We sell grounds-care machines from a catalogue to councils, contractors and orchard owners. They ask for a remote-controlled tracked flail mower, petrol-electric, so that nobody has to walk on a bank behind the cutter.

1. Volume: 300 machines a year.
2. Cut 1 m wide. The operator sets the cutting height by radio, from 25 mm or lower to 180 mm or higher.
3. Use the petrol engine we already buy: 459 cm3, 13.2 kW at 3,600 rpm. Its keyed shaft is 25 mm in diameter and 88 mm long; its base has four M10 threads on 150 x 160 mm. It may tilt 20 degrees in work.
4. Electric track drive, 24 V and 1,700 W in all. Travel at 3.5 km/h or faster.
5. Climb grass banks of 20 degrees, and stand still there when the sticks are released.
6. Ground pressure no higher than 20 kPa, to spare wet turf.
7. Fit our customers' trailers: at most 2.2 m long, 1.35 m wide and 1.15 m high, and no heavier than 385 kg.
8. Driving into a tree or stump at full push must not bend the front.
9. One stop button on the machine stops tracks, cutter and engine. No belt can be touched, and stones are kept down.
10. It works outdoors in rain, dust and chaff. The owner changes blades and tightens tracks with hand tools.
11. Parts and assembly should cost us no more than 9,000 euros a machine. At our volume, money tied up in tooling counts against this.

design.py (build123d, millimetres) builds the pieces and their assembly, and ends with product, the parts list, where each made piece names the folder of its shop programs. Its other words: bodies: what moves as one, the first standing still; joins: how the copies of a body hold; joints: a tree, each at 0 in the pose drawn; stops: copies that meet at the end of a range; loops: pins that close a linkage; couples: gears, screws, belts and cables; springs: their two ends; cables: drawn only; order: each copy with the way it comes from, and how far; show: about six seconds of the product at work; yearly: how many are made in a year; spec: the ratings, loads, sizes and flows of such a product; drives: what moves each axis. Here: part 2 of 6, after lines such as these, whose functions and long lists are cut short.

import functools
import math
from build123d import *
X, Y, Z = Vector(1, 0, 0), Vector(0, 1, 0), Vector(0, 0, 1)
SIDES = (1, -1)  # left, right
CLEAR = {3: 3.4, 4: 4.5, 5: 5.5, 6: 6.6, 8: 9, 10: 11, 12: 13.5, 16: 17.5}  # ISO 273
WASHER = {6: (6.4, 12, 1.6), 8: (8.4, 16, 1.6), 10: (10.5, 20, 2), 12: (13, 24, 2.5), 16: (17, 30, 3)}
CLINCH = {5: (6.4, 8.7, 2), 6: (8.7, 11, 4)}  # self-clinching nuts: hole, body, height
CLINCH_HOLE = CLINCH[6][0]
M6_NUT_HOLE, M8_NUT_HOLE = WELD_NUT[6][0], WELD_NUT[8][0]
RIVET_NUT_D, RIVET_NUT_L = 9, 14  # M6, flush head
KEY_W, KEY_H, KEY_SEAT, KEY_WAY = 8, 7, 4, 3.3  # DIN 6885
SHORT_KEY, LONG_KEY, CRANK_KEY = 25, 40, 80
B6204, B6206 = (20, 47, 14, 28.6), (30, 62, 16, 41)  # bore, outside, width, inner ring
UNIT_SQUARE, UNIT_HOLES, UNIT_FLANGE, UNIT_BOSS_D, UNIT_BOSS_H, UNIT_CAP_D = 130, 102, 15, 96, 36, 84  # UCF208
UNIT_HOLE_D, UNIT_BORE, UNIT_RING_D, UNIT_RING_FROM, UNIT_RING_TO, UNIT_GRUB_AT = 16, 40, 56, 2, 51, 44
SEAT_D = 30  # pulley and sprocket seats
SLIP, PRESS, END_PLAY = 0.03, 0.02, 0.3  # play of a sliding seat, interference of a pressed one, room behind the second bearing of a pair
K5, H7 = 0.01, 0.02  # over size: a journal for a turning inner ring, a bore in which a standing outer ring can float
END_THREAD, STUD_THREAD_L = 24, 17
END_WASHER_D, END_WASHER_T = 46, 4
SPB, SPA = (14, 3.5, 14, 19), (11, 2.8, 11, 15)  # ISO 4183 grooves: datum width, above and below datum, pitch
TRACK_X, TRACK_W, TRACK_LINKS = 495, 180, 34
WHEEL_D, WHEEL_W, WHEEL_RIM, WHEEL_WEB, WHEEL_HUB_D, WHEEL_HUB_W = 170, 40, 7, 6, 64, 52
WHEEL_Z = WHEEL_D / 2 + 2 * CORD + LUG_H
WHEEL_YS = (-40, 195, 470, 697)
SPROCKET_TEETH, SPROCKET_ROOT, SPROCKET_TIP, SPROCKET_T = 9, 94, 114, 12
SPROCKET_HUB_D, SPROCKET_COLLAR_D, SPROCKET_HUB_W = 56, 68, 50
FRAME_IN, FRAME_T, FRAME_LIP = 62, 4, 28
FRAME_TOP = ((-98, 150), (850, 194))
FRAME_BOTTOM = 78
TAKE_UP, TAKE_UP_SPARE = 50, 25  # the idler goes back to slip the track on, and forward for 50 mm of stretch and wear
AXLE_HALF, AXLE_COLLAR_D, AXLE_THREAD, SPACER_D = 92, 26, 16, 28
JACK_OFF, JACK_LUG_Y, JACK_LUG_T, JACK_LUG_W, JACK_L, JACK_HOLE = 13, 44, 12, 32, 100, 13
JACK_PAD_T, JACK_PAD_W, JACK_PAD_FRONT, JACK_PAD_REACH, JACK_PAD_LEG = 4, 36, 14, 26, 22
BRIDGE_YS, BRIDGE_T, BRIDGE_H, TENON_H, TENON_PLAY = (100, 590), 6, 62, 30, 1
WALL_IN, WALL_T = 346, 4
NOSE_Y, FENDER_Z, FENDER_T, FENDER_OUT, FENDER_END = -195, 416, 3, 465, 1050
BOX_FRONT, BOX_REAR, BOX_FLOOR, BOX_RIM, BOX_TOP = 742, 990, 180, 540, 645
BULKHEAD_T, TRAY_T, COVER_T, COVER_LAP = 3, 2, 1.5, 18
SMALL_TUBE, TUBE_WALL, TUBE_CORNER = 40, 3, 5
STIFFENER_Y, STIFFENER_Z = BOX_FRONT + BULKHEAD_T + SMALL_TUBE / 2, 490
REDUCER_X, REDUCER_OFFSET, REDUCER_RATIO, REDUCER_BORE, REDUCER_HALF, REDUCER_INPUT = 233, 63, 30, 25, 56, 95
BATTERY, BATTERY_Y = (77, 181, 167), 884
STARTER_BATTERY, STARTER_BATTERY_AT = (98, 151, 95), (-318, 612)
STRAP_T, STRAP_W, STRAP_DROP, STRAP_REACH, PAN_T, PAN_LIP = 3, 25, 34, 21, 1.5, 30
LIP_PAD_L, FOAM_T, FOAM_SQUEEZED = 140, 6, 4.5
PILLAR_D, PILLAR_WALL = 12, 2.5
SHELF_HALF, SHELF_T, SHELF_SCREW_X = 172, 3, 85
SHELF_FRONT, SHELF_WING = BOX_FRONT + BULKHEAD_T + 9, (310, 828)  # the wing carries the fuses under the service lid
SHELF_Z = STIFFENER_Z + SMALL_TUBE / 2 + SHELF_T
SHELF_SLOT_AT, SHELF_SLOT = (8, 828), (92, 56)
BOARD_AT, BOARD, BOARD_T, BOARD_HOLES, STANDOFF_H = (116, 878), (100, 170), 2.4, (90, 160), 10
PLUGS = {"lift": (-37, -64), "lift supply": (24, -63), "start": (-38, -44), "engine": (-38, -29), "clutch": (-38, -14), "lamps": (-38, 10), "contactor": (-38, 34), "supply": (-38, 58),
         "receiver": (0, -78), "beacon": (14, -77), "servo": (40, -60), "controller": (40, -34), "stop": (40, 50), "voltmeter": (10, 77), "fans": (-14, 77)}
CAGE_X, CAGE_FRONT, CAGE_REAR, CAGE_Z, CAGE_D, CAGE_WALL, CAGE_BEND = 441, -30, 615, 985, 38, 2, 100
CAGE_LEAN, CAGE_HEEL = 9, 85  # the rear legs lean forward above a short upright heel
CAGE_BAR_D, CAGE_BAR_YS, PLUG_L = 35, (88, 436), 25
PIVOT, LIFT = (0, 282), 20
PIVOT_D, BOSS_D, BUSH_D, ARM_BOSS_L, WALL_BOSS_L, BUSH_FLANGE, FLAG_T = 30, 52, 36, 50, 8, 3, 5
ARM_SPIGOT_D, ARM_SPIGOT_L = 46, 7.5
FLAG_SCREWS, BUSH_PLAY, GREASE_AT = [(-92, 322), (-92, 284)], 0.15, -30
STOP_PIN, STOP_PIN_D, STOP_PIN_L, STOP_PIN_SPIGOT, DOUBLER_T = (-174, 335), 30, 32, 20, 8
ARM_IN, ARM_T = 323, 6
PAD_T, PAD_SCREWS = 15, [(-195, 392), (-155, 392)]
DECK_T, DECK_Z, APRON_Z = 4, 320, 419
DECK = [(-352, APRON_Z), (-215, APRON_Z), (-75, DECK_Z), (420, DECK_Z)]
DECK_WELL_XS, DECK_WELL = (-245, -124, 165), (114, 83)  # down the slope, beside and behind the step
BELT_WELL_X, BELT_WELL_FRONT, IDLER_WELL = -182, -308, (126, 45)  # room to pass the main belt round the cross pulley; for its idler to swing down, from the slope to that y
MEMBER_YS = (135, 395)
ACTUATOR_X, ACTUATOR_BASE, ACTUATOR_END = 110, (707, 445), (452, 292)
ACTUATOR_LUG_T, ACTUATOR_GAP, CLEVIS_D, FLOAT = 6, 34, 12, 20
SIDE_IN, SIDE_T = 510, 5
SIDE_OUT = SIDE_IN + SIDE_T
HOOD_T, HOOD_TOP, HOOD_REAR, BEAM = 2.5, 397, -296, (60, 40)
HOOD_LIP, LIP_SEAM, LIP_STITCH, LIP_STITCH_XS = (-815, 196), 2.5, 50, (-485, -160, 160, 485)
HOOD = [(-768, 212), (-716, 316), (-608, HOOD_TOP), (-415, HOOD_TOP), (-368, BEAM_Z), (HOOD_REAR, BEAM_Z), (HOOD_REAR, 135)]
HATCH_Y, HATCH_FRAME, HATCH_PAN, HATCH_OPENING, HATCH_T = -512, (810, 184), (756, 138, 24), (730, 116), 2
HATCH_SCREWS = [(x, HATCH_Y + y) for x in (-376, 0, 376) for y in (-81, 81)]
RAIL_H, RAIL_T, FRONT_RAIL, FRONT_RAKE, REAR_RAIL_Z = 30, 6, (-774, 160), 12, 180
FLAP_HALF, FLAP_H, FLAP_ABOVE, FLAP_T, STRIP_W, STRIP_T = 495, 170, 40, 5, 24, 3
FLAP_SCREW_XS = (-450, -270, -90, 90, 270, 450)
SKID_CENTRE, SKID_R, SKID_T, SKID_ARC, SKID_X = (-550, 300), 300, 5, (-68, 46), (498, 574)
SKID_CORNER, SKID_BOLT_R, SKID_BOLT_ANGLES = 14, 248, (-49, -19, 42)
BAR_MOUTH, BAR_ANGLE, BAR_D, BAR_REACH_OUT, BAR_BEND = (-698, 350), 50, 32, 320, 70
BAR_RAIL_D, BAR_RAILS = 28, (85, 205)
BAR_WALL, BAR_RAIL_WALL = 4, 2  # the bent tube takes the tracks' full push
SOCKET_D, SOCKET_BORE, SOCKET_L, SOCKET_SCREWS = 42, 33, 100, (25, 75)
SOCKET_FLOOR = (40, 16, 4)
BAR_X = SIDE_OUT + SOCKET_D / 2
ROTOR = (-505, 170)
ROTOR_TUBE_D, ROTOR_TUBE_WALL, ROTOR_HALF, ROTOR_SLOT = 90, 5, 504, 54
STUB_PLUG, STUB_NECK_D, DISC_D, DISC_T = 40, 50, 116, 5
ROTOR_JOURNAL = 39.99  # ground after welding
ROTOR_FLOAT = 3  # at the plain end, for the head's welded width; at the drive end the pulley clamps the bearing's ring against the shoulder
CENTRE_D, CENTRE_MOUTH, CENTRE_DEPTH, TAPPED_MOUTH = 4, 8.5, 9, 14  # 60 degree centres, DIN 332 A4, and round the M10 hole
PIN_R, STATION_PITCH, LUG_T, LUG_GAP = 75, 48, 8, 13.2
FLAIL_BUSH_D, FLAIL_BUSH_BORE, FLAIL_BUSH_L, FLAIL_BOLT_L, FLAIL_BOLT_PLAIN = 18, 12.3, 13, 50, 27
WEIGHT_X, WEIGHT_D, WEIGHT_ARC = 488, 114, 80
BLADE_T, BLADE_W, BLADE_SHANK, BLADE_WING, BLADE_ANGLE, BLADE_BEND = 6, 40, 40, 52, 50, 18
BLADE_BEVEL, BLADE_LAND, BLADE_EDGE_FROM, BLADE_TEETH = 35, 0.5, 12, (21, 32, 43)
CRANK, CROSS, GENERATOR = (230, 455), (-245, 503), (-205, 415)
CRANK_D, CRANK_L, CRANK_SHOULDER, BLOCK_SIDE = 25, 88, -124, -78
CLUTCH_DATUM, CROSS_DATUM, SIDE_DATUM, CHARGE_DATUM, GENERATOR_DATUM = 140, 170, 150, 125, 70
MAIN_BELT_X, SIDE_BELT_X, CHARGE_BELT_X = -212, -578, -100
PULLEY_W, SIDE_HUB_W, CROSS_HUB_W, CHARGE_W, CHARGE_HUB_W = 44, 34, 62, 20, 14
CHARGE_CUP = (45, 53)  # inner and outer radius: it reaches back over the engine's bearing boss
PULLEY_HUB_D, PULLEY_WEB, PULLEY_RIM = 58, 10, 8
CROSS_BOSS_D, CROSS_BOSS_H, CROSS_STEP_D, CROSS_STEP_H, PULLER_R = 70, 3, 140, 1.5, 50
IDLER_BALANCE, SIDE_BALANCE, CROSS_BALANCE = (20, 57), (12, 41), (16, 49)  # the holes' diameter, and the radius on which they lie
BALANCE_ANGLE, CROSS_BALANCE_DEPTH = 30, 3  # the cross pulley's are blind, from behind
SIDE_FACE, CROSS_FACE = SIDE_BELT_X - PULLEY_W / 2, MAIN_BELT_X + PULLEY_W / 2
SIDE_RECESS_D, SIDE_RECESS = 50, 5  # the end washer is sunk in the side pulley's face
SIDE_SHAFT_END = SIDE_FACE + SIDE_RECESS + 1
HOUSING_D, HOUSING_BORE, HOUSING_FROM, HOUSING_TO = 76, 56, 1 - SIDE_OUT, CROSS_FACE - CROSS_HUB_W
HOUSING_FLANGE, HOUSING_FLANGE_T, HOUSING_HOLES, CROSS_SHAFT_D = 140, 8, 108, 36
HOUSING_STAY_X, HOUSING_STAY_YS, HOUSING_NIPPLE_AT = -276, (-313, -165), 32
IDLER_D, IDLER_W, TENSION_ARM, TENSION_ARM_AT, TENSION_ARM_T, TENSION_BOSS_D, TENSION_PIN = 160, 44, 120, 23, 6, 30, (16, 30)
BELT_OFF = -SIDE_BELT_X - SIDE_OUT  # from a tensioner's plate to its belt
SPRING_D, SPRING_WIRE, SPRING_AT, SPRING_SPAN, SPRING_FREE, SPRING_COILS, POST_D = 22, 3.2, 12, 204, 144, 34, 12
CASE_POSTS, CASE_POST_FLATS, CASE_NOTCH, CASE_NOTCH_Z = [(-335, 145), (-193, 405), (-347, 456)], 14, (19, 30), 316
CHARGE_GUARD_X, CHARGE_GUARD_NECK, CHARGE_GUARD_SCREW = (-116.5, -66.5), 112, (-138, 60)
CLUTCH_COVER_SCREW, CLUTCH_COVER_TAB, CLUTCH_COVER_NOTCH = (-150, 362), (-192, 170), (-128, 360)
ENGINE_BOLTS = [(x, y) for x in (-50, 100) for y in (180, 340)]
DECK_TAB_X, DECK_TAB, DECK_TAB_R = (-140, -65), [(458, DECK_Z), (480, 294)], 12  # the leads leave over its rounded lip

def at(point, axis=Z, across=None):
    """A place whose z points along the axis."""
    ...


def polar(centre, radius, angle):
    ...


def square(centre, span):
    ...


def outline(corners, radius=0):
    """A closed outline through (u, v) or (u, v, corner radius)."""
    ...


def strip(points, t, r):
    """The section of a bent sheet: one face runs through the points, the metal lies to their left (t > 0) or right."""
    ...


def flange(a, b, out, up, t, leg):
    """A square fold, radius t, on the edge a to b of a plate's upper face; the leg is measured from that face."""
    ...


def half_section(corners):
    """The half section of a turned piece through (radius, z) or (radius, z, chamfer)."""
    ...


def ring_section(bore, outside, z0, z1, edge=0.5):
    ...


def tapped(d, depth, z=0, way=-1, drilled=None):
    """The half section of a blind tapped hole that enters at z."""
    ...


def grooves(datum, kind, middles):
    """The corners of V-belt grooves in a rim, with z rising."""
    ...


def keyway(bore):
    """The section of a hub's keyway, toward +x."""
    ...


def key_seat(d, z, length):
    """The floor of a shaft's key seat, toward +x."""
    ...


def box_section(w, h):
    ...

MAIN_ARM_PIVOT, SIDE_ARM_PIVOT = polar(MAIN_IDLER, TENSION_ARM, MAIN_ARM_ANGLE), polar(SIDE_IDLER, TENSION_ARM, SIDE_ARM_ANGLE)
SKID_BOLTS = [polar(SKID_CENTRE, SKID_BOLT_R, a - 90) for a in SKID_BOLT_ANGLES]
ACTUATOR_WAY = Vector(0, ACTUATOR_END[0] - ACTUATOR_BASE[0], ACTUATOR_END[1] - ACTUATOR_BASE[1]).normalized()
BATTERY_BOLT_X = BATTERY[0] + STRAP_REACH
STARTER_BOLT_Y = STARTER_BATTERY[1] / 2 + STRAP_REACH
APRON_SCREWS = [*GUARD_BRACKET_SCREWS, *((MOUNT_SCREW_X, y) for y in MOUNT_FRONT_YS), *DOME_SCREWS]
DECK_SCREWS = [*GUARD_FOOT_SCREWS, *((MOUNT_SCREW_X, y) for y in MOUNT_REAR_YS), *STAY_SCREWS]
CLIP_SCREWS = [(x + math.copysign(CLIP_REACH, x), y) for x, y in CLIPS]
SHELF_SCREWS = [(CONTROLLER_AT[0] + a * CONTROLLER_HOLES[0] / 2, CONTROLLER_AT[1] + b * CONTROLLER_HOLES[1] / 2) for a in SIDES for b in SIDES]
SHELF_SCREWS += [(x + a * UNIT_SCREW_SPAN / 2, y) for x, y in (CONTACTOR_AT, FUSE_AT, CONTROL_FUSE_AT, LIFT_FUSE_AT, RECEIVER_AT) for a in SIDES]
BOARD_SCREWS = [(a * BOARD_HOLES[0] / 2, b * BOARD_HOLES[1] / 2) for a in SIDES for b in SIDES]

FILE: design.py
def battery_strap(reach):
    """Its pad lies under z = 0 and its legs hold the battery's sides; the screws stand at x = reach."""
    half, foot = reach - STRAP_REACH + FOAM_SQUEEZED, -STRAP_DROP
    with BuildPart() as part:
        with BuildSketch(Plane.XZ):
            add(strip([(-reach - 9, foot), (-half, foot), (-half, 0), (half, 0), (half, foot), (reach + 9, foot)], STRAP_T, STRAP_T))
        extrude(amount=STRAP_W / 2, both=True)
        with Locations(*((s * reach, 0, foot) for s in SIDES)):
            Cylinder(CLEAR[6] / 2, 10, mode=Mode.SUBTRACT)
    return part.part


def battery_pan(reach, width):
    """Its lips hold the battery's other two sides; the floor's top lies at z = 0."""
    half = width / 2 + FOAM_SQUEEZED
    with BuildPart() as part:
        with BuildSketch(Plane.YZ):
            add(strip([(-half, PAN_LIP), (-half, 0), (half, 0), (half, PAN_LIP)], -PAN_T, PAN_T))
        extrude(amount=reach + 9, both=True)
        with GridLocations(2 * reach, 0, 2, 1):
            Cylinder(CLEAR[6] / 2, 10, mode=Mode.SUBTRACT)
    return part.part


def pillar_height(battery):
    return battery[2] + FOAM_SQUEEZED - STRAP_DROP


def battery_pillar(battery):
    """The strap's foot is screwed down on it."""
    with BuildPart() as part:
        with BuildSketch():
            Circle(PILLAR_D / 2)
            Circle(PILLAR_D / 2 - PILLAR_WALL, mode=Mode.SUBTRACT)
        extrude(amount=pillar_height(battery))
    return part.part


def make_battery_pillar():
    return battery_pillar(BATTERY)


def make_starter_battery_pillar():
    return battery_pillar(STARTER_BATTERY)


def make_battery_strap():
    return battery_strap(BATTERY_BOLT_X)


def make_battery_pan():
    return battery_pan(BATTERY_BOLT_X, BATTERY[1])


def make_starter_battery_strap():
    return battery_strap(STARTER_BOLT_Y)


def make_starter_battery_pan():
    return battery_pan(STARTER_BOLT_Y, STARTER_BATTERY[0])


def make_electronics_shelf():
    rear = BOX_REAR - TRAY_T
    with BuildPart() as part:
        with BuildSketch(Plane.YZ):
            add(strip([(SHELF_FRONT, SHELF_Z), (rear, SHELF_Z), (rear, SHELF_Z - 36)], -SHELF_T, 4))
        extrude(amount=SHELF_HALF, both=True)
        with BuildSketch(Plane.XY.offset(SHELF_Z)):
            add(outline([(SHELF_HALF, SHELF_FRONT), (SHELF_WING[0], SHELF_FRONT, 6), (*SHELF_WING, 6), (SHELF_HALF, SHELF_WING[1])]))
        extrude(amount=-SHELF_T)
        with BuildSketch(Plane.XY.offset(SHELF_Z)):
            with Locations(SHELF_SLOT_AT):
                RectangleRounded(*SHELF_SLOT, 10)
            with Locations(*SHELF_SCREWS):
                Circle(CLINCH[5][0] / 2)
            with Locations(*((s * SHELF_SCREW_X, STIFFENER_Y) for s in SIDES)):
                Circle(CLEAR[6] / 2)
            with Locations(*((BOARD_AT[0] + x, BOARD_AT[1] + y) for x, y in BOARD_SCREWS)):  # for self-clinching standoffs
                Circle(2.1)
        extrude(amount=-SHELF_T, mode=Mode.SUBTRACT)
        with Locations(*(at((s * SHELF_SCREW_X, rear, SHELF_Z - 22), Y) for s in SIDES)):
            Cylinder(CLINCH_HOLE / 2, 10, mode=Mode.SUBTRACT)
    return part.part


def make_control_board():
    with BuildPart() as part:
        with BuildSketch():
            Rectangle(*BOARD)
            with Locations(*BOARD_SCREWS):
                Circle(1.6, mode=Mode.SUBTRACT)
            with Locations(*((PLUGS["lift supply"][0] + s * 6.17, PLUGS["lift supply"][1] - 3) for s in SIDES)):  # pegs of the Mega-Fit socket
                Circle(1.5, mode=Mode.SUBTRACT)
        extrude(amount=BOARD_T)
    return part.part


def bent_tube(corners, bend, d, wall):
    """Section and path of a tube that starts upright at z = 0 and is bent in the XZ plane."""
    with BuildLine(Plane.XZ) as path:
        FilletPolyline(*corners, radius=bend)
    with BuildSketch() as section:
        with Locations(corners[0]):
            Circle(d / 2)
            Circle(d / 2 - wall, mode=Mode.SUBTRACT)
    return section.sketch, path.wire()


HOOP_H = CAGE_Z - FENDER_Z
HOOP = [(CAGE_FRONT, 0), (CAGE_FRONT, HOOP_H), (CAGE_REAR - (HOOP_H - CAGE_HEEL) * math.tan(math.radians(CAGE_LEAN)), HOOP_H), (CAGE_REAR, CAGE_HEEL), (CAGE_REAR, 0)]
BAR_LINE = [(-BAR_X, 0), (-BAR_X, BAR_REACH_OUT + SOCKET_L), (BAR_X, BAR_REACH_OUT + SOCKET_L), (BAR_X, 0)]


def make_cage_hoop():
    with BuildPart() as part:
        sweep(*bent_tube(HOOP, CAGE_BEND, CAGE_D, CAGE_WALL))
    return part.part


def notched_length(half, d, mate):
    """Half the sawn length of a tube that is notched round two others; its horns end blunt."""
    return half - math.ceil(math.sqrt(mate ** 2 - (d - 2) ** 2) / 2)


def notched_tube(half, d, wall, mate):
    with BuildPart() as part:
        with BuildSketch(Plane.YZ):
            Circle(d / 2)
            Circle(d / 2 - wall, mode=Mode.SUBTRACT)
        extrude(amount=notched_length(half, d, mate), both=True)
        with GridLocations(2 * half, 0, 2, 1):
            Cylinder(mate / 2, 2 * d, mode=Mode.SUBTRACT)
    return part.part


def make_cage_bar():
    return notched_tube(CAGE_X, CAGE_BAR_D, CAGE_WALL, CAGE_D)


def make_cage_plug():
    with BuildPart() as part:
        revolve(half_section([(6, 0), (CAGE_D / 2 - CAGE_WALL - 0.15, 0, 2), (CAGE_D / 2 - CAGE_WALL - 0.15, PLUG_L, 1), (6, PLUG_L)]))
    return part.part


# ---------------------------------------------------------------- tracks

def make_track_plate_left():
    """Its lip points to -x: the outer plate of the left track and the inner one of the right."""
    front, rear = (Vector(0, *p) for p in FRAME_TOP)
    up = X.cross((rear - front).normalized())
    front, rear = front - up * 2 * FRAME_T, rear - up * 2 * FRAME_T
    below_front, below_rear, half = front - up * 14, rear - up * 14, AXLE_THREAD / 2 + 0.25
    slot = (WHEEL_YS[0] - JACK_PAD_FRONT - 2 * JACK_PAD_T - TAKE_UP_SPARE - 1, WHEEL_YS[0] + TAKE_UP + half)
    with BuildPart() as part:
        with BuildSketch(Plane.YZ):
            add(outline([(front.Y, front.Z), (below_front.Y, below_front.Z), (below_front.Y, FRAME_BOTTOM, 25), (WHEEL_YS[-1] + 35, FRAME_BOTTOM, 30),
                         (below_rear.Y, below_rear.Z, 8), (rear.Y, rear.Z)]))
            with Locations(*((y, WHEEL_Z) for y in WHEEL_YS[1:])):
                Circle(CLEAR[16] / 2, mode=Mode.SUBTRACT)
            add(outline([(slot[0], WHEEL_Z - half, 2), (slot[1], WHEEL_Z - half, half), (slot[1], WHEEL_Z + half, half), (slot[0], WHEEL_Z + half, 2)]), mode=Mode.SUBTRACT)
            with Locations(*((y, WHEEL_Z) for y in BRIDGE_YS)):
                Rectangle(BRIDGE_T + TENON_PLAY, TENON_H + TENON_PLAY, mode=Mode.SUBTRACT)
        extrude(amount=-FRAME_T)
        add(flange(front - X * FRAME_T, rear - X * FRAME_T, up, -X, FRAME_T, FRAME_LIP - FRAME_T))
    return part.part


def make_track_plate_right():
    with BuildPart() as part:
        add(make_track_plate_left())
        mirror(about=Plane.YZ, mode=Mode.REPLACE)
    return part.part


def make_track_bridge():  # carries the outer plate in line with a cross tube
    with BuildPart() as part:
        with BuildSketch(Plane.XZ):
            with Locations((-TENON_PLAY / 2, 0)):
                Rectangle(2 * FRAME_IN - TENON_PLAY, BRIDGE_H)
            Rectangle(2 * (FRAME_IN + FRAME_T), TENON_H)
        extrude(amount=BRIDGE_T / 2, both=True)
    return part.part


def make_jack_lug():
    with BuildPart() as part:
        with BuildSketch():
            add(outline([(-JACK_OFF, -JACK_LUG_W / 2), (12, -JACK_LUG_W / 2, 8), (12, JACK_LUG_W / 2, 8), (-JACK_OFF, JACK_LUG_W / 2)]))
            Circle(5, mode=Mode.SUBTRACT)
        extrude(amount=JACK_LUG_T)
    return part.part


def make_jack_pad():  # the washer of the idler's axle nut; the jack's head pushes on its leg, and its tongue runs in the plate's slot
    with BuildPart() as part:
        with BuildSketch(Plane.XZ):
            add(strip([(-JACK_PAD_FRONT, 0), (JACK_PAD_REACH, 0), (JACK_PAD_REACH, JACK_PAD_LEG)], JACK_PAD_T, JACK_PAD_T))
        extrude(amount=JACK_PAD_W / 2, both=True)
        add(flange((-JACK_PAD_FRONT, -AXLE_THREAD / 2, 0), (-JACK_PAD_FRONT, AXLE_THREAD / 2, 0), -X, -Z, JACK_PAD_T, 14))
        Cylinder(WASHER[16][0] / 2, 4 * JACK_PAD_T, mode=Mode.SUBTRACT)
    return part.part


def bearing_bore(bearing, z0, z1, land, fit=-PRESS, stock=0):
    """The corners of a bore with a bearing seat at each end, with z falling."""
    seat, width, lead = (bearing[1] + fit) / 2 - stock, bearing[2], 0.5 + stock
    return [(seat, z1, lead), (seat, z1 - width), (land / 2, z1 - width), (land / 2, z0 + width + END_PLAY), (seat, z0 + width + END_PLAY), (seat, z0, lead)]


def wheel_hollow(d, hub_w):
    """The as-cast hollow on one side of a wheel, with its draft."""
    return [(WHEEL_HUB_D / 2 + 1, WHEEL_WEB / 2, 4), (d / 2 - WHEEL_RIM - 1, WHEEL_WEB / 2, 4), (d / 2 - WHEEL_RIM + 0.5, hub_w / 2 + 6), (WHEEL_HUB_D / 2 - 0.5, hub_w / 2 + 6)]


def cast_wheel(d, width, hub_w):
    """A plain rim on a web, its hub bored for two 6204 bearings."""
    r, rim, hub, step, hollow = d / 2, width / 2, hub_w / 2, d / 3, Plane.XZ * outline(wheel_hollow(d, hub_w))
    with BuildPart() as part:
        revolve(half_section([(step, -hub), (step + 1, -rim), (r, -rim, 1.5), (r, rim, 1.5), (step + 1, rim), (step, hub), *bearing_bore(B6204, -hub, hub, 41)]))
        revolve(hollow, mode=Mode.SUBTRACT)
        revolve(hollow.mirror(Plane.XY), mode=Mode.SUBTRACT)
    return part.part


def make_track_wheel():
    return cast_wheel(WHEEL_D, WHEEL_W, WHEEL_HUB_W)


def make_wheel_axle():
    collar, journal = WHEEL_HUB_W / 2 - B6204[2], (B6204[0] - SLIP) / 2
    half = [(AXLE_COLLAR_D / 2, collar), (journal, collar), (journal, FRAME_IN - 1, 0.5), (AXLE_THREAD / 2, FRAME_IN - 1), (AXLE_THREAD / 2, AXLE_HALF, 1.5), (0, AXLE_HALF)]
    with BuildPart() as part:
        revolve(half_section([(r, -z, *c) for r, z, *c in half[::-1]] + half))
    return part.part


def make_axle_spacer():
    with BuildPart() as part:
        revolve(ring_section(B6204[0] + 0.25, SPACER_D, 0, FRAME_IN - WHEEL_HUB_W / 2))
    return part.part


def make_sprocket():  # its teeth pass right between the steel cores
    step = 360 / SPROCKET_TEETH
    with BuildPart() as part:
        with BuildSketch():
            Circle(SPROCKET_ROOT)
            with PolarLocations(0, SPROCKET_TEETH):
                add(outline([(SPROCKET_ROOT - 6, -20), (SPROCKET_TIP, -10, 5), (SPROCKET_TIP, 10, 5), (SPROCKET_ROOT - 6, 20)]))
            with PolarLocations(62, SPROCKET_TEETH, start_angle=step / 2):
                Circle(14, mode=Mode.SUBTRACT)
            Circle(SPROCKET_HUB_D / 2 + 0.15, mode=Mode.SUBTRACT)
        extrude(amount=SPROCKET_T / 2, both=True)
    return part.part


def make_sprocket_hub():
    half, hub, collar = SPROCKET_HUB_W / 2, SPROCKET_HUB_D / 2, SPROCKET_COLLAR_D / 2
    with BuildPart() as part:
        revolve(half_section([(SEAT_D / 2, -half, 0.5), (collar, -half, 1), (collar, -SPROCKET_T / 2), (hub, -SPROCKET_T / 2), (hub, half, 1), (SEAT_D / 2, half, 0.5)]))
        extrude(keyway(SEAT_D), amount=half, both=True, mode=Mode.SUBTRACT)
    return part.part


DRIVE_SHAFT = (REDUCER_X - REDUCER_HALF + 1, REDUCER_X + REDUCER_HALF, TRACK_X - SPROCKET_HUB_W / 2, TRACK_X + SPROCKET_HUB_W / 2 - 1)
DRIVE_KEYS = ((REDUCER_BORE, REDUCER_X), (SEAT_D, TRACK_X))


def make_drive_shaft():
    z0, z1, z2, z3 = DRIVE_SHAFT
    inner, journal, outer = (REDUCER_BORE - SLIP) / 2, (UNIT_BORE - SLIP) / 2, (SEAT_D - SLIP) / 2
    with BuildPart() as part:
        revolve(half_section([(0, z0), (inner, z0, 1), (inner, z1), (journal, z1, 1), (journal, z2, 1), (outer, z2), (outer, z3, 1), (0, z3)]))
        revolve(tapped(10, END_THREAD, z0, 1), mode=Mode.SUBTRACT)
        revolve(tapped(10, END_THREAD, z3), mode=Mode.SUBTRACT)
        for d, z in DRIVE_KEYS:
            extrude(key_seat(d, z, LONG_KEY), amount=KEY_H, mode=Mode.SUBTRACT)
    return part.part


def make_end_washer():
    with BuildPart() as part:
        with BuildSketch():
            Circle(END_WASHER_D / 2)
            Circle(5.25, mode=Mode.SUBTRACT)
        extrude(amount=END_WASHER_T)
    return part.part


# ---------------------------------------------------------------- cradle and lift

def make_deck():
    knee, foot = Vector(0, *DECK[1]), Vector(0, *DECK[2])
    slope = Plane(knee, x_dir=X, z_dir=X.cross(foot - knee))
    (left, step, right), side, (start, rear) = DECK_WELL_XS, BELT_WELL_X, IDLER_WELL
    with BuildPart() as part:
        with BuildSketch(Plane.YZ):
            add(strip(DECK, -DECK_T, 6))
        extrude(amount=ARM_IN, both=True)
        with BuildSketch(Plane.YZ.offset(DECK_TAB_X[0])):
            add(strip([DECK[-1], *DECK_TAB], -DECK_T, DECK_TAB_R))
        extrude(amount=DECK_TAB_X[1] - DECK_TAB_X[0])
        with BuildSketch():  # the generator and the cross pulley are sunk in a well, which runs on down the slope
            add(outline([(left, HOOD_REAR), (right, HOOD_REAR, 10), (right, knee.Y + 20), (left, knee.Y + 20)]))
            add(outline([(left, BELT_WELL_FRONT, 5), (side, BELT_WELL_FRONT, 5), (side, HOOD_REAR), (left, HOOD_REAR)]))
            add(outline([(left, foot.Y - 15), (side, foot.Y - 15), (side, rear, 10), (left, rear, 10)]))
            for places, d in ((APRON_SCREWS + DECK_SCREWS, M8_NUT_HOLE), ([*CLIP_SCREWS, CHARGE_GUARD_SCREW, CLUTCH_COVER_SCREW], M6_NUT_HOLE), (ENGINE_BOLTS, CLEAR[10])):
                with Locations(*places):
                    Circle(d / 2)
        extrude(amount=APRON_Z, mode=Mode.SUBTRACT)
        with BuildSketch(slope):
            add(outline([(left, 0), (right, 0), (right, DECK_WELL[0], 10), (step, DECK_WELL[0], 10), (step, DECK_WELL[1], 10), (left, DECK_WELL[1], 10)]))
            add(outline([(left, start, 10), (side, start, 10), (side, (foot - knee).length), (left, (foot - knee).length)]))
        extrude(amount=-2 * DECK_T, mode=Mode.SUBTRACT)
    return part.part


def make_lift_arm():
    rest = STOP_PIN[1] + STOP_PIN_D / 2
    with BuildPart() as part:
        with BuildSketch(Plane.YZ):
            add(outline([(HOOD_REAR, 255), (HOOD_REAR, 400), (-238, 400, 15), (-222, 430, 12), (-132, 430, 12), (-112, 400, 15), (330, 400, 40), (424, 335, 15), (424, 268, 8),
                         (70, 268, 60), (0, 238, 60), (-156, 255, 8), (-156, rest, 8), (-200, rest, 8), (-200, 255, 8)]))
            with Locations(PIVOT):
                Circle(ARM_SPIGOT_D / 2 + 0.15, mode=Mode.SUBTRACT)
            with Locations(*PAD_SCREWS):
                Circle(CLEAR[6] / 2, mode=Mode.SUBTRACT)
        extrude(amount=ARM_T)
    return part.part


def make_deck_member():
    with BuildPart() as part:
        extrude(box_section(SMALL_TUBE, SMALL_TUBE), amount=ARM_IN, both=True)
    return part.part


def make_guide_pad():  # skimmed, if need be, to run clear of the wall once the pivot is shimmed
    with BuildPart() as part:
        with BuildSketch(Plane.YZ):
            add(outline([(-222, 356), (-130, 356), (-130, 428), (-222, 428)], 12))
            with Locations(*PAD_SCREWS):
                Circle(3, mode=Mode.SUBTRACT)
        extrude(amount=PAD_T)
    return part.part


def make_stop_pin():
    r, spigot, through = STOP_PIN_D / 2, STOP_PIN_SPIGOT / 2, DOUBLER_T + WALL_T
    with BuildPart() as part:
        revolve(half_section([(0, -STOP_PIN_L), (r, -STOP_PIN_L, 2), (r, 0), (spigot, 0), (spigot, through, 1), (0, through)]))
    return part.part


def make_stop_doubler():  # spreads the stop pin's moment in the wall, and takes the flag's screws
    (y, z), (rear, low) = STOP_PIN, FLAG_SCREWS[1]
    with BuildPart() as part:
        with BuildSketch(Plane.YZ):
            add(outline([(NOSE_Y + 1, z + 20), (NOSE_Y + 1, z - 32), (rear - 16, low - 14), (rear + 14, low - 14), (rear + 14, z + 20)], 6))
            with Locations(STOP_PIN):
                Circle(STOP_PIN_SPIGOT / 2 + 0.15, mode=Mode.SUBTRACT)
            with Locations(*FLAG_SCREWS):
                Circle(4, mode=Mode.SUBTRACT)
        extrude(amount=DOUBLER_T)
    return part.part


def make_wall_boss():  # the pair is welded on one mandrel
    with BuildPart() as part:
        revolve(ring_section(PIVOT_D + 0.1, BOSS_D + 16, 0, WALL_BOSS_L, 1))
    return part.part


def make_arm_boss():  # its shoulder seats on the arm, and the pair is welded on one mandrel
    bore, spigot, body = BUSH_D / 2, ARM_SPIGOT_D / 2, BOSS_D / 2
    with BuildPart() as part:
        revolve(half_section([(bore, -ARM_BOSS_L, 1), (body, -ARM_BOSS_L, 1), (body, -ARM_SPIGOT_L), (spigot, -ARM_SPIGOT_L), (spigot, 0, 0.5), (bore, 0, 1)]))
    return part.part


def make_pivot_bush():
    bore, seat, rim = (PIVOT_D + BUSH_PLAY) / 2, BUSH_D / 2 + 0.025, BOSS_D / 2 - 3
    with BuildPart() as part:
        revolve(half_section([(bore, -40, 0.5), (seat, -40, 1), (seat, 0), (rim, 0), (rim, BUSH_FLANGE, 0.5), (bore, BUSH_FLANGE, 0.5)]))
    return part.part


PIN_END = FLAG_T + 7
GREASE_DEPTH = PIN_END - GREASE_AT + 3


def make_pivot_pin():  # greased through its bore
    r = PIVOT_D / 2 - 0.05
    with BuildPart() as part:
        revolve(half_section([(0, -66), (r, -66, 2), (r, PIN_END, 1), (0, PIN_END)]))
        revolve(tapped(6, 8, PIN_END, drilled=GREASE_DEPTH), mode=Mode.SUBTRACT)
        with Locations(at((PIVOT_D / 2, 0, GREASE_AT), X)):
            Cylinder(2, PIVOT_D, mode=Mode.SUBTRACT)
    return part.part


def make_pin_flag():
    with BuildPart() as part:
        with BuildSketch(Plane.YZ):
            add(outline([(28, PIVOT[1] - 28), (28, PIVOT[1] + 28), (-108, FLAG_SCREWS[0][1] + 18), (-108, FLAG_SCREWS[1][1] - 18)], 14))
            with Locations(PIVOT):
                Circle(PIVOT_D / 2 + 0.1, mode=Mode.SUBTRACT)
            with Locations(*FLAG_SCREWS):
                Circle(CLEAR[8] / 2, mode=Mode.SUBTRACT)
        extrude(amount=FLAG_T)
    return part.part


def make_base_lug():
    y, z = ACTUATOR_BASE
    with BuildPart() as part:
        with BuildSketch(Plane.YZ):
            add(outline([(BOX_FRONT, z - 40), (BOX_FRONT, z + 40), (y - 18, z + 18, 16), (y - 18, z - 16, 16)]))
            with Locations(ACTUATOR_BASE):
                Circle(CLEVIS_D / 2 + 0.1, mode=Mode.SUBTRACT)
        extrude(amount=ACTUATOR_LUG_T / 2, both=True)
    return part.part


def make_tail_lug():  # its slot lets the head ride up over bumps
    (y, z), root = ACTUATOR_END, MEMBER_YS[1] + SMALL_TUBE / 2
    far = (y - ACTUATOR_WAY.Y * FLOAT, z - ACTUATOR_WAY.Z * FLOAT)
    with BuildPart() as part:
        with BuildSketch(Plane.YZ):
            add(outline([(root, DECK_Z - DECK_T - SMALL_TUBE), (y + 8, z - 22, 15), (far[0] + 26, far[1] + 2, 15), (far[0] + 4, far[1] + 24, 15),
                (root + 12, DECK_Z - DECK_T - 1), (root, DECK_Z - DECK_T - 1)]))
            SlotCenterPoint(((y + far[0]) / 2, (z + far[1]) / 2), far, CLEVIS_D + 0.2, mode=Mode.SUBTRACT)
        extrude(amount=ACTUATOR_LUG_T / 2, both=True)
    return part.part


CLEVIS_GRIP = ACTUATOR_GAP + 2 * ACTUATOR_LUG_T
CLEVIS_GROOVE = (CLEVIS_GRIP + 0.6, 1.3, 10)  # from the head, width, diameter: for an E-clip DIN 6799 10


def make_clevis_pin():
    r, (start, width, d) = CLEVIS_D / 2 - 0.05, CLEVIS_GROOVE
    end = -start - width - 4
    with BuildPart() as part:
        revolve(half_section([(0, end), (r, end, 1), (r, -start - width), (d / 2, -start - width), (d / 2, -start), (r, -start), (r, 0), (9, 0), (9, 4, 1), (0, 4)]))
    return part.part


# ---------------------------------------------------------------- head

def make_hood():
    with BuildPart() as part:
        with BuildSketch(Plane.YZ):
            add(strip(HOOD, -HOOD_T, 4))
        extrude(amount=SIDE_IN, both=True)
        with BuildSketch(Plane.XY.offset(HOOD_TOP)):
            with Locations((0, HATCH_Y)):  # for changing blades
                RectangleRounded(*HATCH_OPENING, 15)
            with Locations(*HATCH_SCREWS):
                Circle(CLINCH_HOLE / 2)
        extrude(amount=-HOOD_T, mode=Mode.SUBTRACT)
        with Locations(*(at((x, HOOD_REAR, REAR_RAIL_Z), Y) for x in FLAP_SCREW_XS)):
            Cylinder(CLEAR[6] / 2, 10, mode=Mode.SUBTRACT)
    return part.part


def make_hood_lip():  # stitch-welded to the hood, with an open seam between the stitches
    width = math.dist(HOOD_LIP, HOOD[0])
    with BuildPart() as part:
        with BuildSketch():
            Rectangle(2 * SIDE_IN, width - LIP_SEAM, align=(Align.CENTER, Align.MIN))
            with Locations(*((x, 0) for x in LIP_STITCH_XS)):
                Rectangle(LIP_STITCH, width, align=(Align.CENTER, Align.MIN))
        extrude(amount=-HOOD_T)
    return part.part


BEAM_Y = HOOD_REAR - BEAM[0] / 2
BEAM_HOLES, BEAM_HOLE_D = [(x, y - BEAM_Y) for x, y in APRON_SCREWS if y < HOOD_REAR], 18


def make_head_beam():
    with BuildPart() as part:
        extrude(box_section(*BEAM), amount=SIDE_IN, both=True)
        with Locations(*((x, y, BEAM[1] / 2) for x, y in BEAM_HOLES)):  # room for the deck's weld nuts
            Cylinder(BEAM_HOLE_D / 2, 4 * TUBE_WALL, mode=Mode.SUBTRACT)
    return part.part


def side_plate(upper):
    """The outline of a side plate: the rotor goes up into its slot from below."""
    lower = [(*polar(SKID_CENTRE, SKID_R - 18, a - 90), 0) for a in SKID_ARC[::-1]]
    with BuildSketch(Plane.YZ) as sketch:
        add(outline([*upper, (-258, 160, 30), (-292, 110, 20), *lower]))
        with BuildLine():
            RadiusArc(lower[0][:2], lower[1][:2], SKID_R - 18)
            Line(lower[1][:2], lower[0][:2])
        make_face()
        with Locations((ROTOR[0], ROTOR[1] - 100)):
            SlotCenterToCenter(200, ROTOR_SLOT, rotation=90, mode=Mode.SUBTRACT)
        with Locations(*square(ROTOR, UNIT_HOLES), *SKID_BOLTS):  # for studs that are welded in flush, so that no head stands in the blades' way
            Circle(6.1, mode=Mode.SUBTRACT)
    return sketch.sketch


def make_left_side_plate():
    front = [(-823, 204, 2), (-776, 222, 8), (-748, 292, 150), (-700, 348, 200), (-618, 412, 120), (-520, 424, 300)]
    with BuildPart() as part:
        extrude(side_plate([*front, (-322, 432, 50), (-280, 402, 15), (-202, 403, 12), (-174, 352, 15), (-203, 285, 15), (-255, 250, 25)]), amount=SIDE_T, dir=X)
        with Locations(at((0, -198, 356), X)):  # lashing eye
            Cylinder(8, 4 * SIDE_T, mode=Mode.SUBTRACT)
    return part.part


def make_right_side_plate():
    front = [(-822, 201, 2), (-773, 218, 8), (-722, 322, 150), (-612, 406, 100)]
    tower = [(-400, 412, 15), (-368, 440, 10), (-378, 490, 15), (-324, 503, 15), (-320, 578, 15), (-170, 578, 15), (-170, 430, 30), (-205, 330, 50), (-215, 262, 30), (-258, 215, 30)]
    with BuildPart() as part:
        extrude(side_plate(front + tower), amount=SIDE_T, dir=X)
        with BuildSketch(Plane.YZ):
            for places, d in [([CROSS], HOUSING_D + 0.3), (square(CROSS, HOUSING_HOLES), CLEAR[12]), ([SIDE_ARM_PIVOT], 12.3), (CASE_POSTS, CLEAR[8])]:
                with Locations(*places):
                    Circle(d / 2)
        extrude(amount=SIDE_T, mode=Mode.SUBTRACT)
    return part.part

def make_hatch_frame():
    with BuildPart() as part:
        with BuildSketch():
            RectangleRounded(*HATCH_FRAME, 14)
            RectangleRounded(*HATCH_OPENING, 15, mode=Mode.SUBTRACT)
            with Locations(*((x, y - HATCH_Y) for x, y in HATCH_SCREWS)):
                Circle(CLEAR[6] / 2, mode=Mode.SUBTRACT)
        extrude(amount=HATCH_T)
    return part.part


def make_hatch_pan():  # its corners are welded shut, and drawn as folded
    a, b, under = HATCH_PAN[0] / 2 - 2 * HATCH_T, HATCH_PAN[1] / 2 - 2 * HATCH_T, HATCH_PAN[2] - HATCH_T
    with BuildPart() as part:
        with BuildSketch(Plane.XY.offset(under)):
            Rectangle(2 * a, 2 * b)
        extrude(amount=HATCH_T)
        for s in SIDES:
            add(flange((-a, s * b, under), (a, s * b, under), Y * s, -Z, HATCH_T, under))
            add(flange((s * a, -b, under), (s * a, b, under), X * s, -Z, HATCH_T, under))
    return part.part


def flap_holes(d):
    with BuildSketch() as sketch:
        with Locations(*((x, 0) for x in FLAP_SCREW_XS)):
            Circle(d / 2)
    return sketch.sketch


def make_flap_rail():  # welded along the hood's rear wall
    with BuildPart() as part:
        with BuildSketch():
            Rectangle(2 * SIDE_IN, RAIL_H)
            add(flap_holes(6), mode=Mode.SUBTRACT)
        extrude(amount=RAIL_T)
    return part.part


def make_flap_beam():  # carries the front flap, and is the first to meet a stump
    with BuildPart() as part:
        extrude(box_section(SMALL_TUBE, SMALL_TUBE), amount=SIDE_IN, both=True)
        with Locations(*((x, 0, SMALL_TUBE / 2) for x in FLAP_SCREW_XS)):
            Cylinder(RIVET_NUT_D / 2, 4 * TUBE_WALL, mode=Mode.SUBTRACT)
    return part.part


def make_rubber_flap():  # it hangs nearly to the ground, across the blades' line of throw
    with BuildPart() as part:
        with BuildSketch():
            add(outline([(-FLAP_HALF, FLAP_ABOVE), (-FLAP_HALF, FLAP_ABOVE - FLAP_H, 10), (FLAP_HALF, FLAP_ABOVE - FLAP_H, 10), (FLAP_HALF, FLAP_ABOVE)]))
            add(flap_holes(CLEAR[6]), mode=Mode.SUBTRACT)
        extrude(amount=FLAP_T)
    return part.part


def make_flap_strip():
    with BuildPart() as part:
        with BuildSketch():
            RectangleRounded(2 * FLAP_HALF, STRIP_W, 3)
            add(flap_holes(CLEAR[6]), mode=Mode.SUBTRACT)
        extrude(amount=STRIP_T)
    return part.part


def skid_sector(r):
    ends = [polar(SKID_CENTRE, 2 * SKID_R, a - 90) for a in (SKID_ARC[0], sum(SKID_ARC) / 2, SKID_ARC[1])]
    with BuildSketch() as sketch:
        with Locations(SKID_CENTRE):
            Circle(r)
        add(outline([SKID_CENTRE, *ends]), mode=Mode.INTERSECT)
    return sketch.sketch


def make_skid_shoe():
    with BuildPart() as part:
        with BuildSketch(Plane.YZ):
            add(skid_sector(SKID_R))
            add(skid_sector(SKID_R - SKID_T), mode=Mode.SUBTRACT)
        extrude(amount=(SKID_X[1] - SKID_X[0]) / 2, both=True)
        fillet(part.edges().filter_by(lambda e: abs(e.length - SKID_T) < 0.01), SKID_CORNER)
    return part.part


def make_skid_plate():
    edge = [(-72, 272, 0), (-58, 268, 12), (-55, 226, 15), (-43, 226, 15), (-39, 266, 20), (-29, 266, 20), (-25, 226, 15), (10, 206, 30), (33, 244, 12), (36, 224, 9), (50, 224, 0)]
    with BuildPart() as part:
        with BuildSketch(Plane.YZ):
            add(skid_sector(SKID_R - SKID_T))
            add(outline([(SKID_CENTRE[0], SKID_CENTRE[1] + 20), *((*polar(SKID_CENTRE, r, a - 90), f) for a, r, f in edge)]), mode=Mode.SUBTRACT)
            with Locations(*SKID_BOLTS):
                Circle(CLEAR[12] / 2, mode=Mode.SUBTRACT)
        extrude(amount=SKID_T)
    return part.part


def make_push_bar():
    with BuildPart() as part:
        sweep(*bent_tube(BAR_LINE, BAR_BEND, BAR_D, BAR_WALL))
    return part.part


def make_push_bar_rail():
    return notched_tube(BAR_X, BAR_RAIL_D, BAR_RAIL_WALL, BAR_D)


def make_bar_socket():
    with BuildPart() as part:
        with BuildSketch():
            Circle(SOCKET_D / 2)
            Circle(SOCKET_BORE / 2, mode=Mode.SUBTRACT)
        extrude(amount=-SOCKET_L)
        with Locations(*(at((0, 0, -s), Y) for s in SOCKET_SCREWS)):
            Cylinder(M8_NUT_HOLE / 2, SOCKET_D, align=(Align.CENTER, Align.CENTER, Align.MIN), mode=Mode.SUBTRACT)
    return part.part


def make_socket_floor():  # the bar seats on it, and water runs out on both sides
    with BuildPart() as part:
        with BuildSketch():
            RectangleRounded(*SOCKET_FLOOR[:2], 3)
        extrude(amount=-SOCKET_FLOOR[2])
    return part.part


# ---------------------------------------------------------------- rotor

def make_rotor_tube():
    with BuildPart() as part:
        with BuildSketch():
            Circle(ROTOR_TUBE_D / 2)
            Circle(ROTOR_TUBE_D / 2 - ROTOR_TUBE_WALL, mode=Mode.SUBTRACT)
        extrude(amount=ROTOR_HALF, both=True)
    return part.part


DRIVE_SHOULDER = SIDE_OUT + UNIT_RING_FROM - ROTOR_HALF
PLAIN_SHOULDER, PLAIN_END = DRIVE_SHOULDER - ROTOR_FLOAT, SIDE_OUT + UNIT_RING_TO - ROTOR_HALF


def stub_root(shoulder, stock):
    """The plug that is welded into the rotor tube and the neck behind the bearing; z counts from the tube's end."""
    plug = ROTOR_TUBE_D / 2 - ROTOR_TUBE_WALL - 0.15
    return [(0, -STUB_PLUG), (plug, -STUB_PLUG, 1), (plug, 0, 2), (STUB_NECK_D / 2, 0), (STUB_NECK_D / 2, shoulder), (ROTOR_JOURNAL / 2 + stock, shoulder)]


def centre_cone(mouth, z):
    """The half section of a 60 degree centre that enters at z."""
    return half_section([(0, z), (mouth / 2, z), (0, z - mouth / 2 / math.tan(math.radians(30)))])


def make_plain_stub(stock=0):
    r, floor = CENTRE_D / 2, PLAIN_END - CENTRE_DEPTH
    with BuildPart() as part:
        revolve(half_section([*stub_root(PLAIN_SHOULDER, stock), (ROTOR_JOURNAL / 2 + stock, PLAIN_END, 1 + stock), (r, PLAIN_END), (r, floor + 0.6 * r), (0, floor)]))
        revolve(centre_cone(CENTRE_MOUTH, PLAIN_END), mode=Mode.SUBTRACT)
    return part.part


STUB_SEAT = (-SIDE_FACE - SIDE_HUB_W - 1 - ROTOR_HALF, -SIDE_SHAFT_END - ROTOR_HALF)
STUB_KEY_AT = sum(STUB_SEAT) / 2


def make_drive_stub(stock=0):
    seat, (start, end) = (SEAT_D - SLIP) / 2 + stock, STUB_SEAT
    with BuildPart() as part:
        revolve(half_section([*stub_root(DRIVE_SHOULDER, stock), (ROTOR_JOURNAL / 2 + stock, start, 1 + stock), (seat, start), (seat, end, 1 + stock), (0, end)]))
        revolve(tapped(10, END_THREAD, end), mode=Mode.SUBTRACT)
        revolve(centre_cone(TAPPED_MOUTH, end), mode=Mode.SUBTRACT)
        extrude(key_seat(SEAT_D, STUB_KEY_AT, SHORT_KEY), amount=KEY_H, mode=Mode.SUBTRACT)
    return part.part


def make_balance_weight():
    with BuildPart() as part:
        with BuildSketch():
            Circle(WEIGHT_D / 2)
            Circle(ROTOR_TUBE_D / 2 + 0.1, mode=Mode.SUBTRACT)
            add(outline([(0, 0), *(polar((0, 0), WEIGHT_D, s * WEIGHT_ARC / 2) for s in SIDES)]), mode=Mode.INTERSECT)
        extrude(amount=LUG_T / 2, both=True)
    return part.part


def make_wrap_disc():
    with BuildPart() as part:
        with BuildSketch():
            Circle(DISC_D / 2)
            Circle(ROTOR_TUBE_D / 2 + 0.2, mode=Mode.SUBTRACT)
        extrude(amount=-DISC_T)
    return part.part


def make_flail_lug():  # each pair is welded on a mandrel with a spacer of LUG_GAP, and its inner faces stay bare
    with BuildPart() as part:
        with BuildSketch():
            add(outline([(-PIN_R + 25, -27), (18, -15, 15), (18, 15, 15), (-PIN_R + 25, 27)]))
            with Locations((-PIN_R, 0)):
                Circle(ROTOR_TUBE_D / 2 + 0.1, mode=Mode.SUBTRACT)
            Circle(6.2, mode=Mode.SUBTRACT)
        extrude(amount=LUG_T / 2, both=True)
    return part.part


def make_flail_bush(stock=0):
    with BuildPart() as part:
        revolve(ring_section(FLAIL_BUSH_BORE, FLAIL_BUSH_D + 2 * stock, -FLAIL_BUSH_L / 2, FLAIL_BUSH_L / 2, 0.3 + stock))
    return part.part


def blade_blank():
    """The blade as cut and bent: its wing lies on z = 0."""
    shank = Plane((0, 0, 0), x_dir=(-math.cos(math.radians(BLADE_ANGLE)), 0, math.sin(math.radians(BLADE_ANGLE))), z_dir=(math.sin(math.radians(BLADE_ANGLE)), 0, math.cos(math.radians(BLADE_ANGLE))))
    with BuildPart() as part:
        with BuildSketch(Plane.XZ):
            add(strip([polar((0, 0), BLADE_SHANK, 180 - BLADE_ANGLE), (0, 0), (BLADE_WING, 0)], BLADE_T, BLADE_BEND))
        extrude(amount=BLADE_W / 2, both=True)
        with BuildSketch(shank):
            with Locations((BLADE_SHANK, 0)):
                Circle(BLADE_W / 2)
        extrude(amount=BLADE_T)
        with Locations(shank.location * Pos(BLADE_SHANK, 0)):
            Cylinder(FLAIL_BUSH_D / 2 + 0.25, 3 * BLADE_T, mode=Mode.SUBTRACT)
        with BuildSketch():
            with Locations(*((x, s * (BLADE_W / 2 + 1)) for x in BLADE_TEETH for s in SIDES)):
                Circle(3.5)
        extrude(amount=BLADE_T, mode=Mode.SUBTRACT)
    return part.part


def make_flail_blade():
    run = BLADE_T / math.tan(math.radians(BLADE_BEVEL))
    with BuildPart() as part:
        add(blade_blank())
        with BuildSketch(Plane.YZ.offset(BLADE_EDGE_FROM)):
            for s in SIDES:
                add(outline([(s * BLADE_W / 2, BLADE_LAND), (s * BLADE_W / 2, BLADE_LAND + BLADE_T), (s * (BLADE_W / 2 - run), BLADE_LAND + BLADE_T)]))
        extrude(amount=BLADE_WING, mode=Mode.SUBTRACT)
    return part.part


# ---------------------------------------------------------------- belt drives

def make_shaft_housing(stock=0):  # the grease nipple feeds the bearings' open inner sides
    length = HOUSING_TO - HOUSING_FROM
    with BuildPart() as part:
        revolve(half_section([(HOUSING_D / 2, 0, 1), (HOUSING_D / 2, length, 1), *bearing_bore(B6206, 0, length, HOUSING_BORE, H7, stock)]))
        with Locations(at((0, 0, HOUSING_NIPPLE_AT), X)):
            Cylinder(3, HOUSING_D, align=UP, mode=Mode.SUBTRACT)
    return part.part


def make_housing_flange():
    with BuildPart() as part:
        with BuildSketch():
            RectangleRounded(HOUSING_FLANGE, HOUSING_FLANGE, 14)
            Circle(HOUSING_D / 2 + 0.15, mode=Mode.SUBTRACT)
            with GridLocations(HOUSING_HOLES, HOUSING_HOLES, 2, 2):
                Circle(CLEAR[12] / 2, mode=Mode.SUBTRACT)
        extrude(amount=HOUSING_FLANGE_T)
    return part.part


HOUSING_STAY_BOLTS = square(CROSS, HOUSING_HOLES)[::2]


def make_housing_stay():  # holds the housing's inner end against the main belt
    (front, rear), (knee, _), (foot, _), top = HOUSING_STAY_YS, DECK[1], DECK[2], CROSS[1] - HOUSING_D / 2 - 1
    with BuildPart() as part:
        with BuildSketch(Plane.YZ):
            add(outline([(front, APRON_Z), (knee, APRON_Z), (rear, APRON_Z + (DECK_Z - APRON_Z) * (rear - knee) / (foot - knee)), (rear - 10, top, 10), (front, top, 10)]))
            with Locations(*HOUSING_STAY_BOLTS):
                Circle(CLEAR[12] / 2, mode=Mode.SUBTRACT)
        extrude(amount=-HOUSING_FLANGE_T)
    return part.part


CROSS_KEYS = (SIDE_SHAFT_END + SHORT_KEY / 2 + 2, CROSS_FACE - 20)


def make_cross_shaft():
    seat, journal, body = (SEAT_D - SLIP) / 2, (B6206[0] + K5) / 2, CROSS_SHAFT_D / 2
    z0, z1, a, b = SIDE_SHAFT_END, CROSS_FACE + CROSS_BOSS_H - 1, HOUSING_FROM + B6206[2], HOUSING_TO - B6206[2]
    with BuildPart() as part:
        revolve(half_section([(0, z0), (seat, z0, 1), (seat, HOUSING_FROM - 1), (journal, HOUSING_FROM), (journal, a), (body, a), (body, b), (journal, b),
                              (journal, HOUSING_TO - 1), (seat, HOUSING_TO), (seat, z1, 1), (0, z1)]))
        revolve(tapped(10, END_THREAD, z0, 1), mode=Mode.SUBTRACT)
        revolve(tapped(10, END_THREAD, z1), mode=Mode.SUBTRACT)
        for z in CROSS_KEYS:
            extrude(key_seat(SEAT_D, z, SHORT_KEY), amount=KEY_H, mode=Mode.SUBTRACT)
    return part.part


def make_pulley_spacer():
    with BuildPart() as part:
        revolve(ring_section(SEAT_D + 0.25, 40, 0, HOUSING_FROM - SIDE_FACE - SIDE_HUB_W))
    return part.part


def pulley_hollow(datum, depth):
    """The as-cast hollow behind a pulley's web, with its draft."""
    hub, rim = PULLEY_HUB_D / 2, datum / 2 - SPB[2] - PULLEY_RIM
    return [(hub + 1, PULLEY_WEB, 4), (rim - 1, PULLEY_WEB, 4), (rim + depth / 30, depth + 6), (hub - depth / 30, depth + 6)]


def balance_holes(size):
    return PolarLocations(size[1], 2, BALANCE_ANGLE)


def pulley_rim(datum):
    r, step = datum / 2 + SPB[1], (PULLEY_HUB_D + datum) / 4 - (SPB[2] + PULLEY_RIM) / 2
    return [(r, 0, 1), *grooves(datum, SPB, [(PULLEY_W + s * SPB[3]) / 2 for s in (-1, 1)]), (r, PULLEY_W, 1), (step, PULLEY_W)], step


def make_side_pulley():  # two SPB grooves
    rim, step = pulley_rim(SIDE_DATUM)
    with BuildPart() as part:
        revolve(half_section([(SEAT_D / 2, SIDE_RECESS, 0.5), (SIDE_RECESS_D / 2, SIDE_RECESS), (SIDE_RECESS_D / 2, 0, 0.5), *rim, (step, SIDE_HUB_W), (SEAT_D / 2, SIDE_HUB_W, 1)]))
        revolve(Plane.XZ * outline(pulley_hollow(SIDE_DATUM, PULLEY_W)), mode=Mode.SUBTRACT)
        extrude(keyway(SEAT_D), amount=PULLEY_W, mode=Mode.SUBTRACT)
        with balance_holes(SIDE_BALANCE):
            Hole(SIDE_BALANCE[0] / 2)
    return part.part


def make_cross_pulley():  # two SPB grooves
    rim, step = pulley_rim(CROSS_DATUM)
    nose, boss, ring = B6206[3] / 2, CROSS_BOSS_D / 2, CROSS_STEP_D / 2
    with BuildPart() as part:
        revolve(half_section([(SEAT_D / 2, -CROSS_BOSS_H, 0.5), (boss, -CROSS_BOSS_H, 1), (boss, -CROSS_STEP_H), (ring, -CROSS_STEP_H), (ring + CROSS_STEP_H, 0), *rim,
                              (step, CROSS_HUB_W - 6), (nose, CROSS_HUB_W - 6), (nose, CROSS_HUB_W), (SEAT_D / 2, CROSS_HUB_W, 0.5)]))
        revolve(Plane.XZ * outline(pulley_hollow(CROSS_DATUM, CROSS_HUB_W)), mode=Mode.SUBTRACT)
        extrude(keyway(SEAT_D), amount=CROSS_HUB_W, both=True, mode=Mode.SUBTRACT)
        with GridLocations(0, 2 * PULLER_R, 1, 2):  # tapped for a puller
            Cylinder(4, 3 * PULLEY_WEB, mode=Mode.SUBTRACT)
        with Locations((0, 0, PULLEY_WEB - CROSS_BALANCE_DEPTH)), balance_holes(CROSS_BALANCE):
            Cylinder(CROSS_BALANCE[0] / 2, CROSS_BALANCE_DEPTH, align=UP, mode=Mode.SUBTRACT)
            Cone(0, CROSS_BALANCE[0] / 2, 0.3 * CROSS_BALANCE[0], align=DOWN, mode=Mode.SUBTRACT)
    return part.part


def make_charge_pulley():  # one SPA groove, on a cup that leaves the shaft to the clutch
    r, middle, (inner, outer) = CHARGE_DATUM / 2 + SPA[1], CRANK_SHOULDER - CHARGE_BELT_X, CHARGE_CUP
    start, end = middle - CHARGE_W / 2, middle + CHARGE_W / 2
    with BuildPart() as part:
        revolve(half_section([(CRANK_D / 2, 0, 0.5), (inner, 0), (inner, start, 1), (r, start, 1), *grooves(CHARGE_DATUM, SPA, [middle]), (r, end, 1),
                              (outer, end), (outer, CHARGE_HUB_W, 1), (CRANK_D / 2, CHARGE_HUB_W, 0.5)]))
        extrude(keyway(CRANK_D), amount=CHARGE_HUB_W, mode=Mode.SUBTRACT)
    return part.part


def make_tension_arm():
    with BuildPart() as part:
        with BuildSketch():
            add(outline([(-23, -24, 22), (TENSION_ARM + 18, -17, 16), (TENSION_ARM + 18, 17, 16), (-23, 24, 22)]))
            Circle(TENSION_BOSS_D / 2 + 0.15, mode=Mode.SUBTRACT)
            with Locations((TENSION_ARM, 0)):
                Circle(POST_D / 2 + 0.15, mode=Mode.SUBTRACT)
        extrude(amount=TENSION_ARM_T)
    return part.part


def make_tension_boss():
    with BuildPart() as part:
        revolve(ring_section(TENSION_PIN[0] + 2, TENSION_BOSS_D, 0.2, TENSION_PIN[1] - 0.2))
    return part.part


IDLER_FROM, IDLER_TO = BELT_OFF - IDLER_W / 2, BELT_OFF + IDLER_W / 2
STUD_TIP, STUD_END = 1.5, IDLER_TO + END_PLAY  # the washer seats on the end, so that it can't jam the bearings
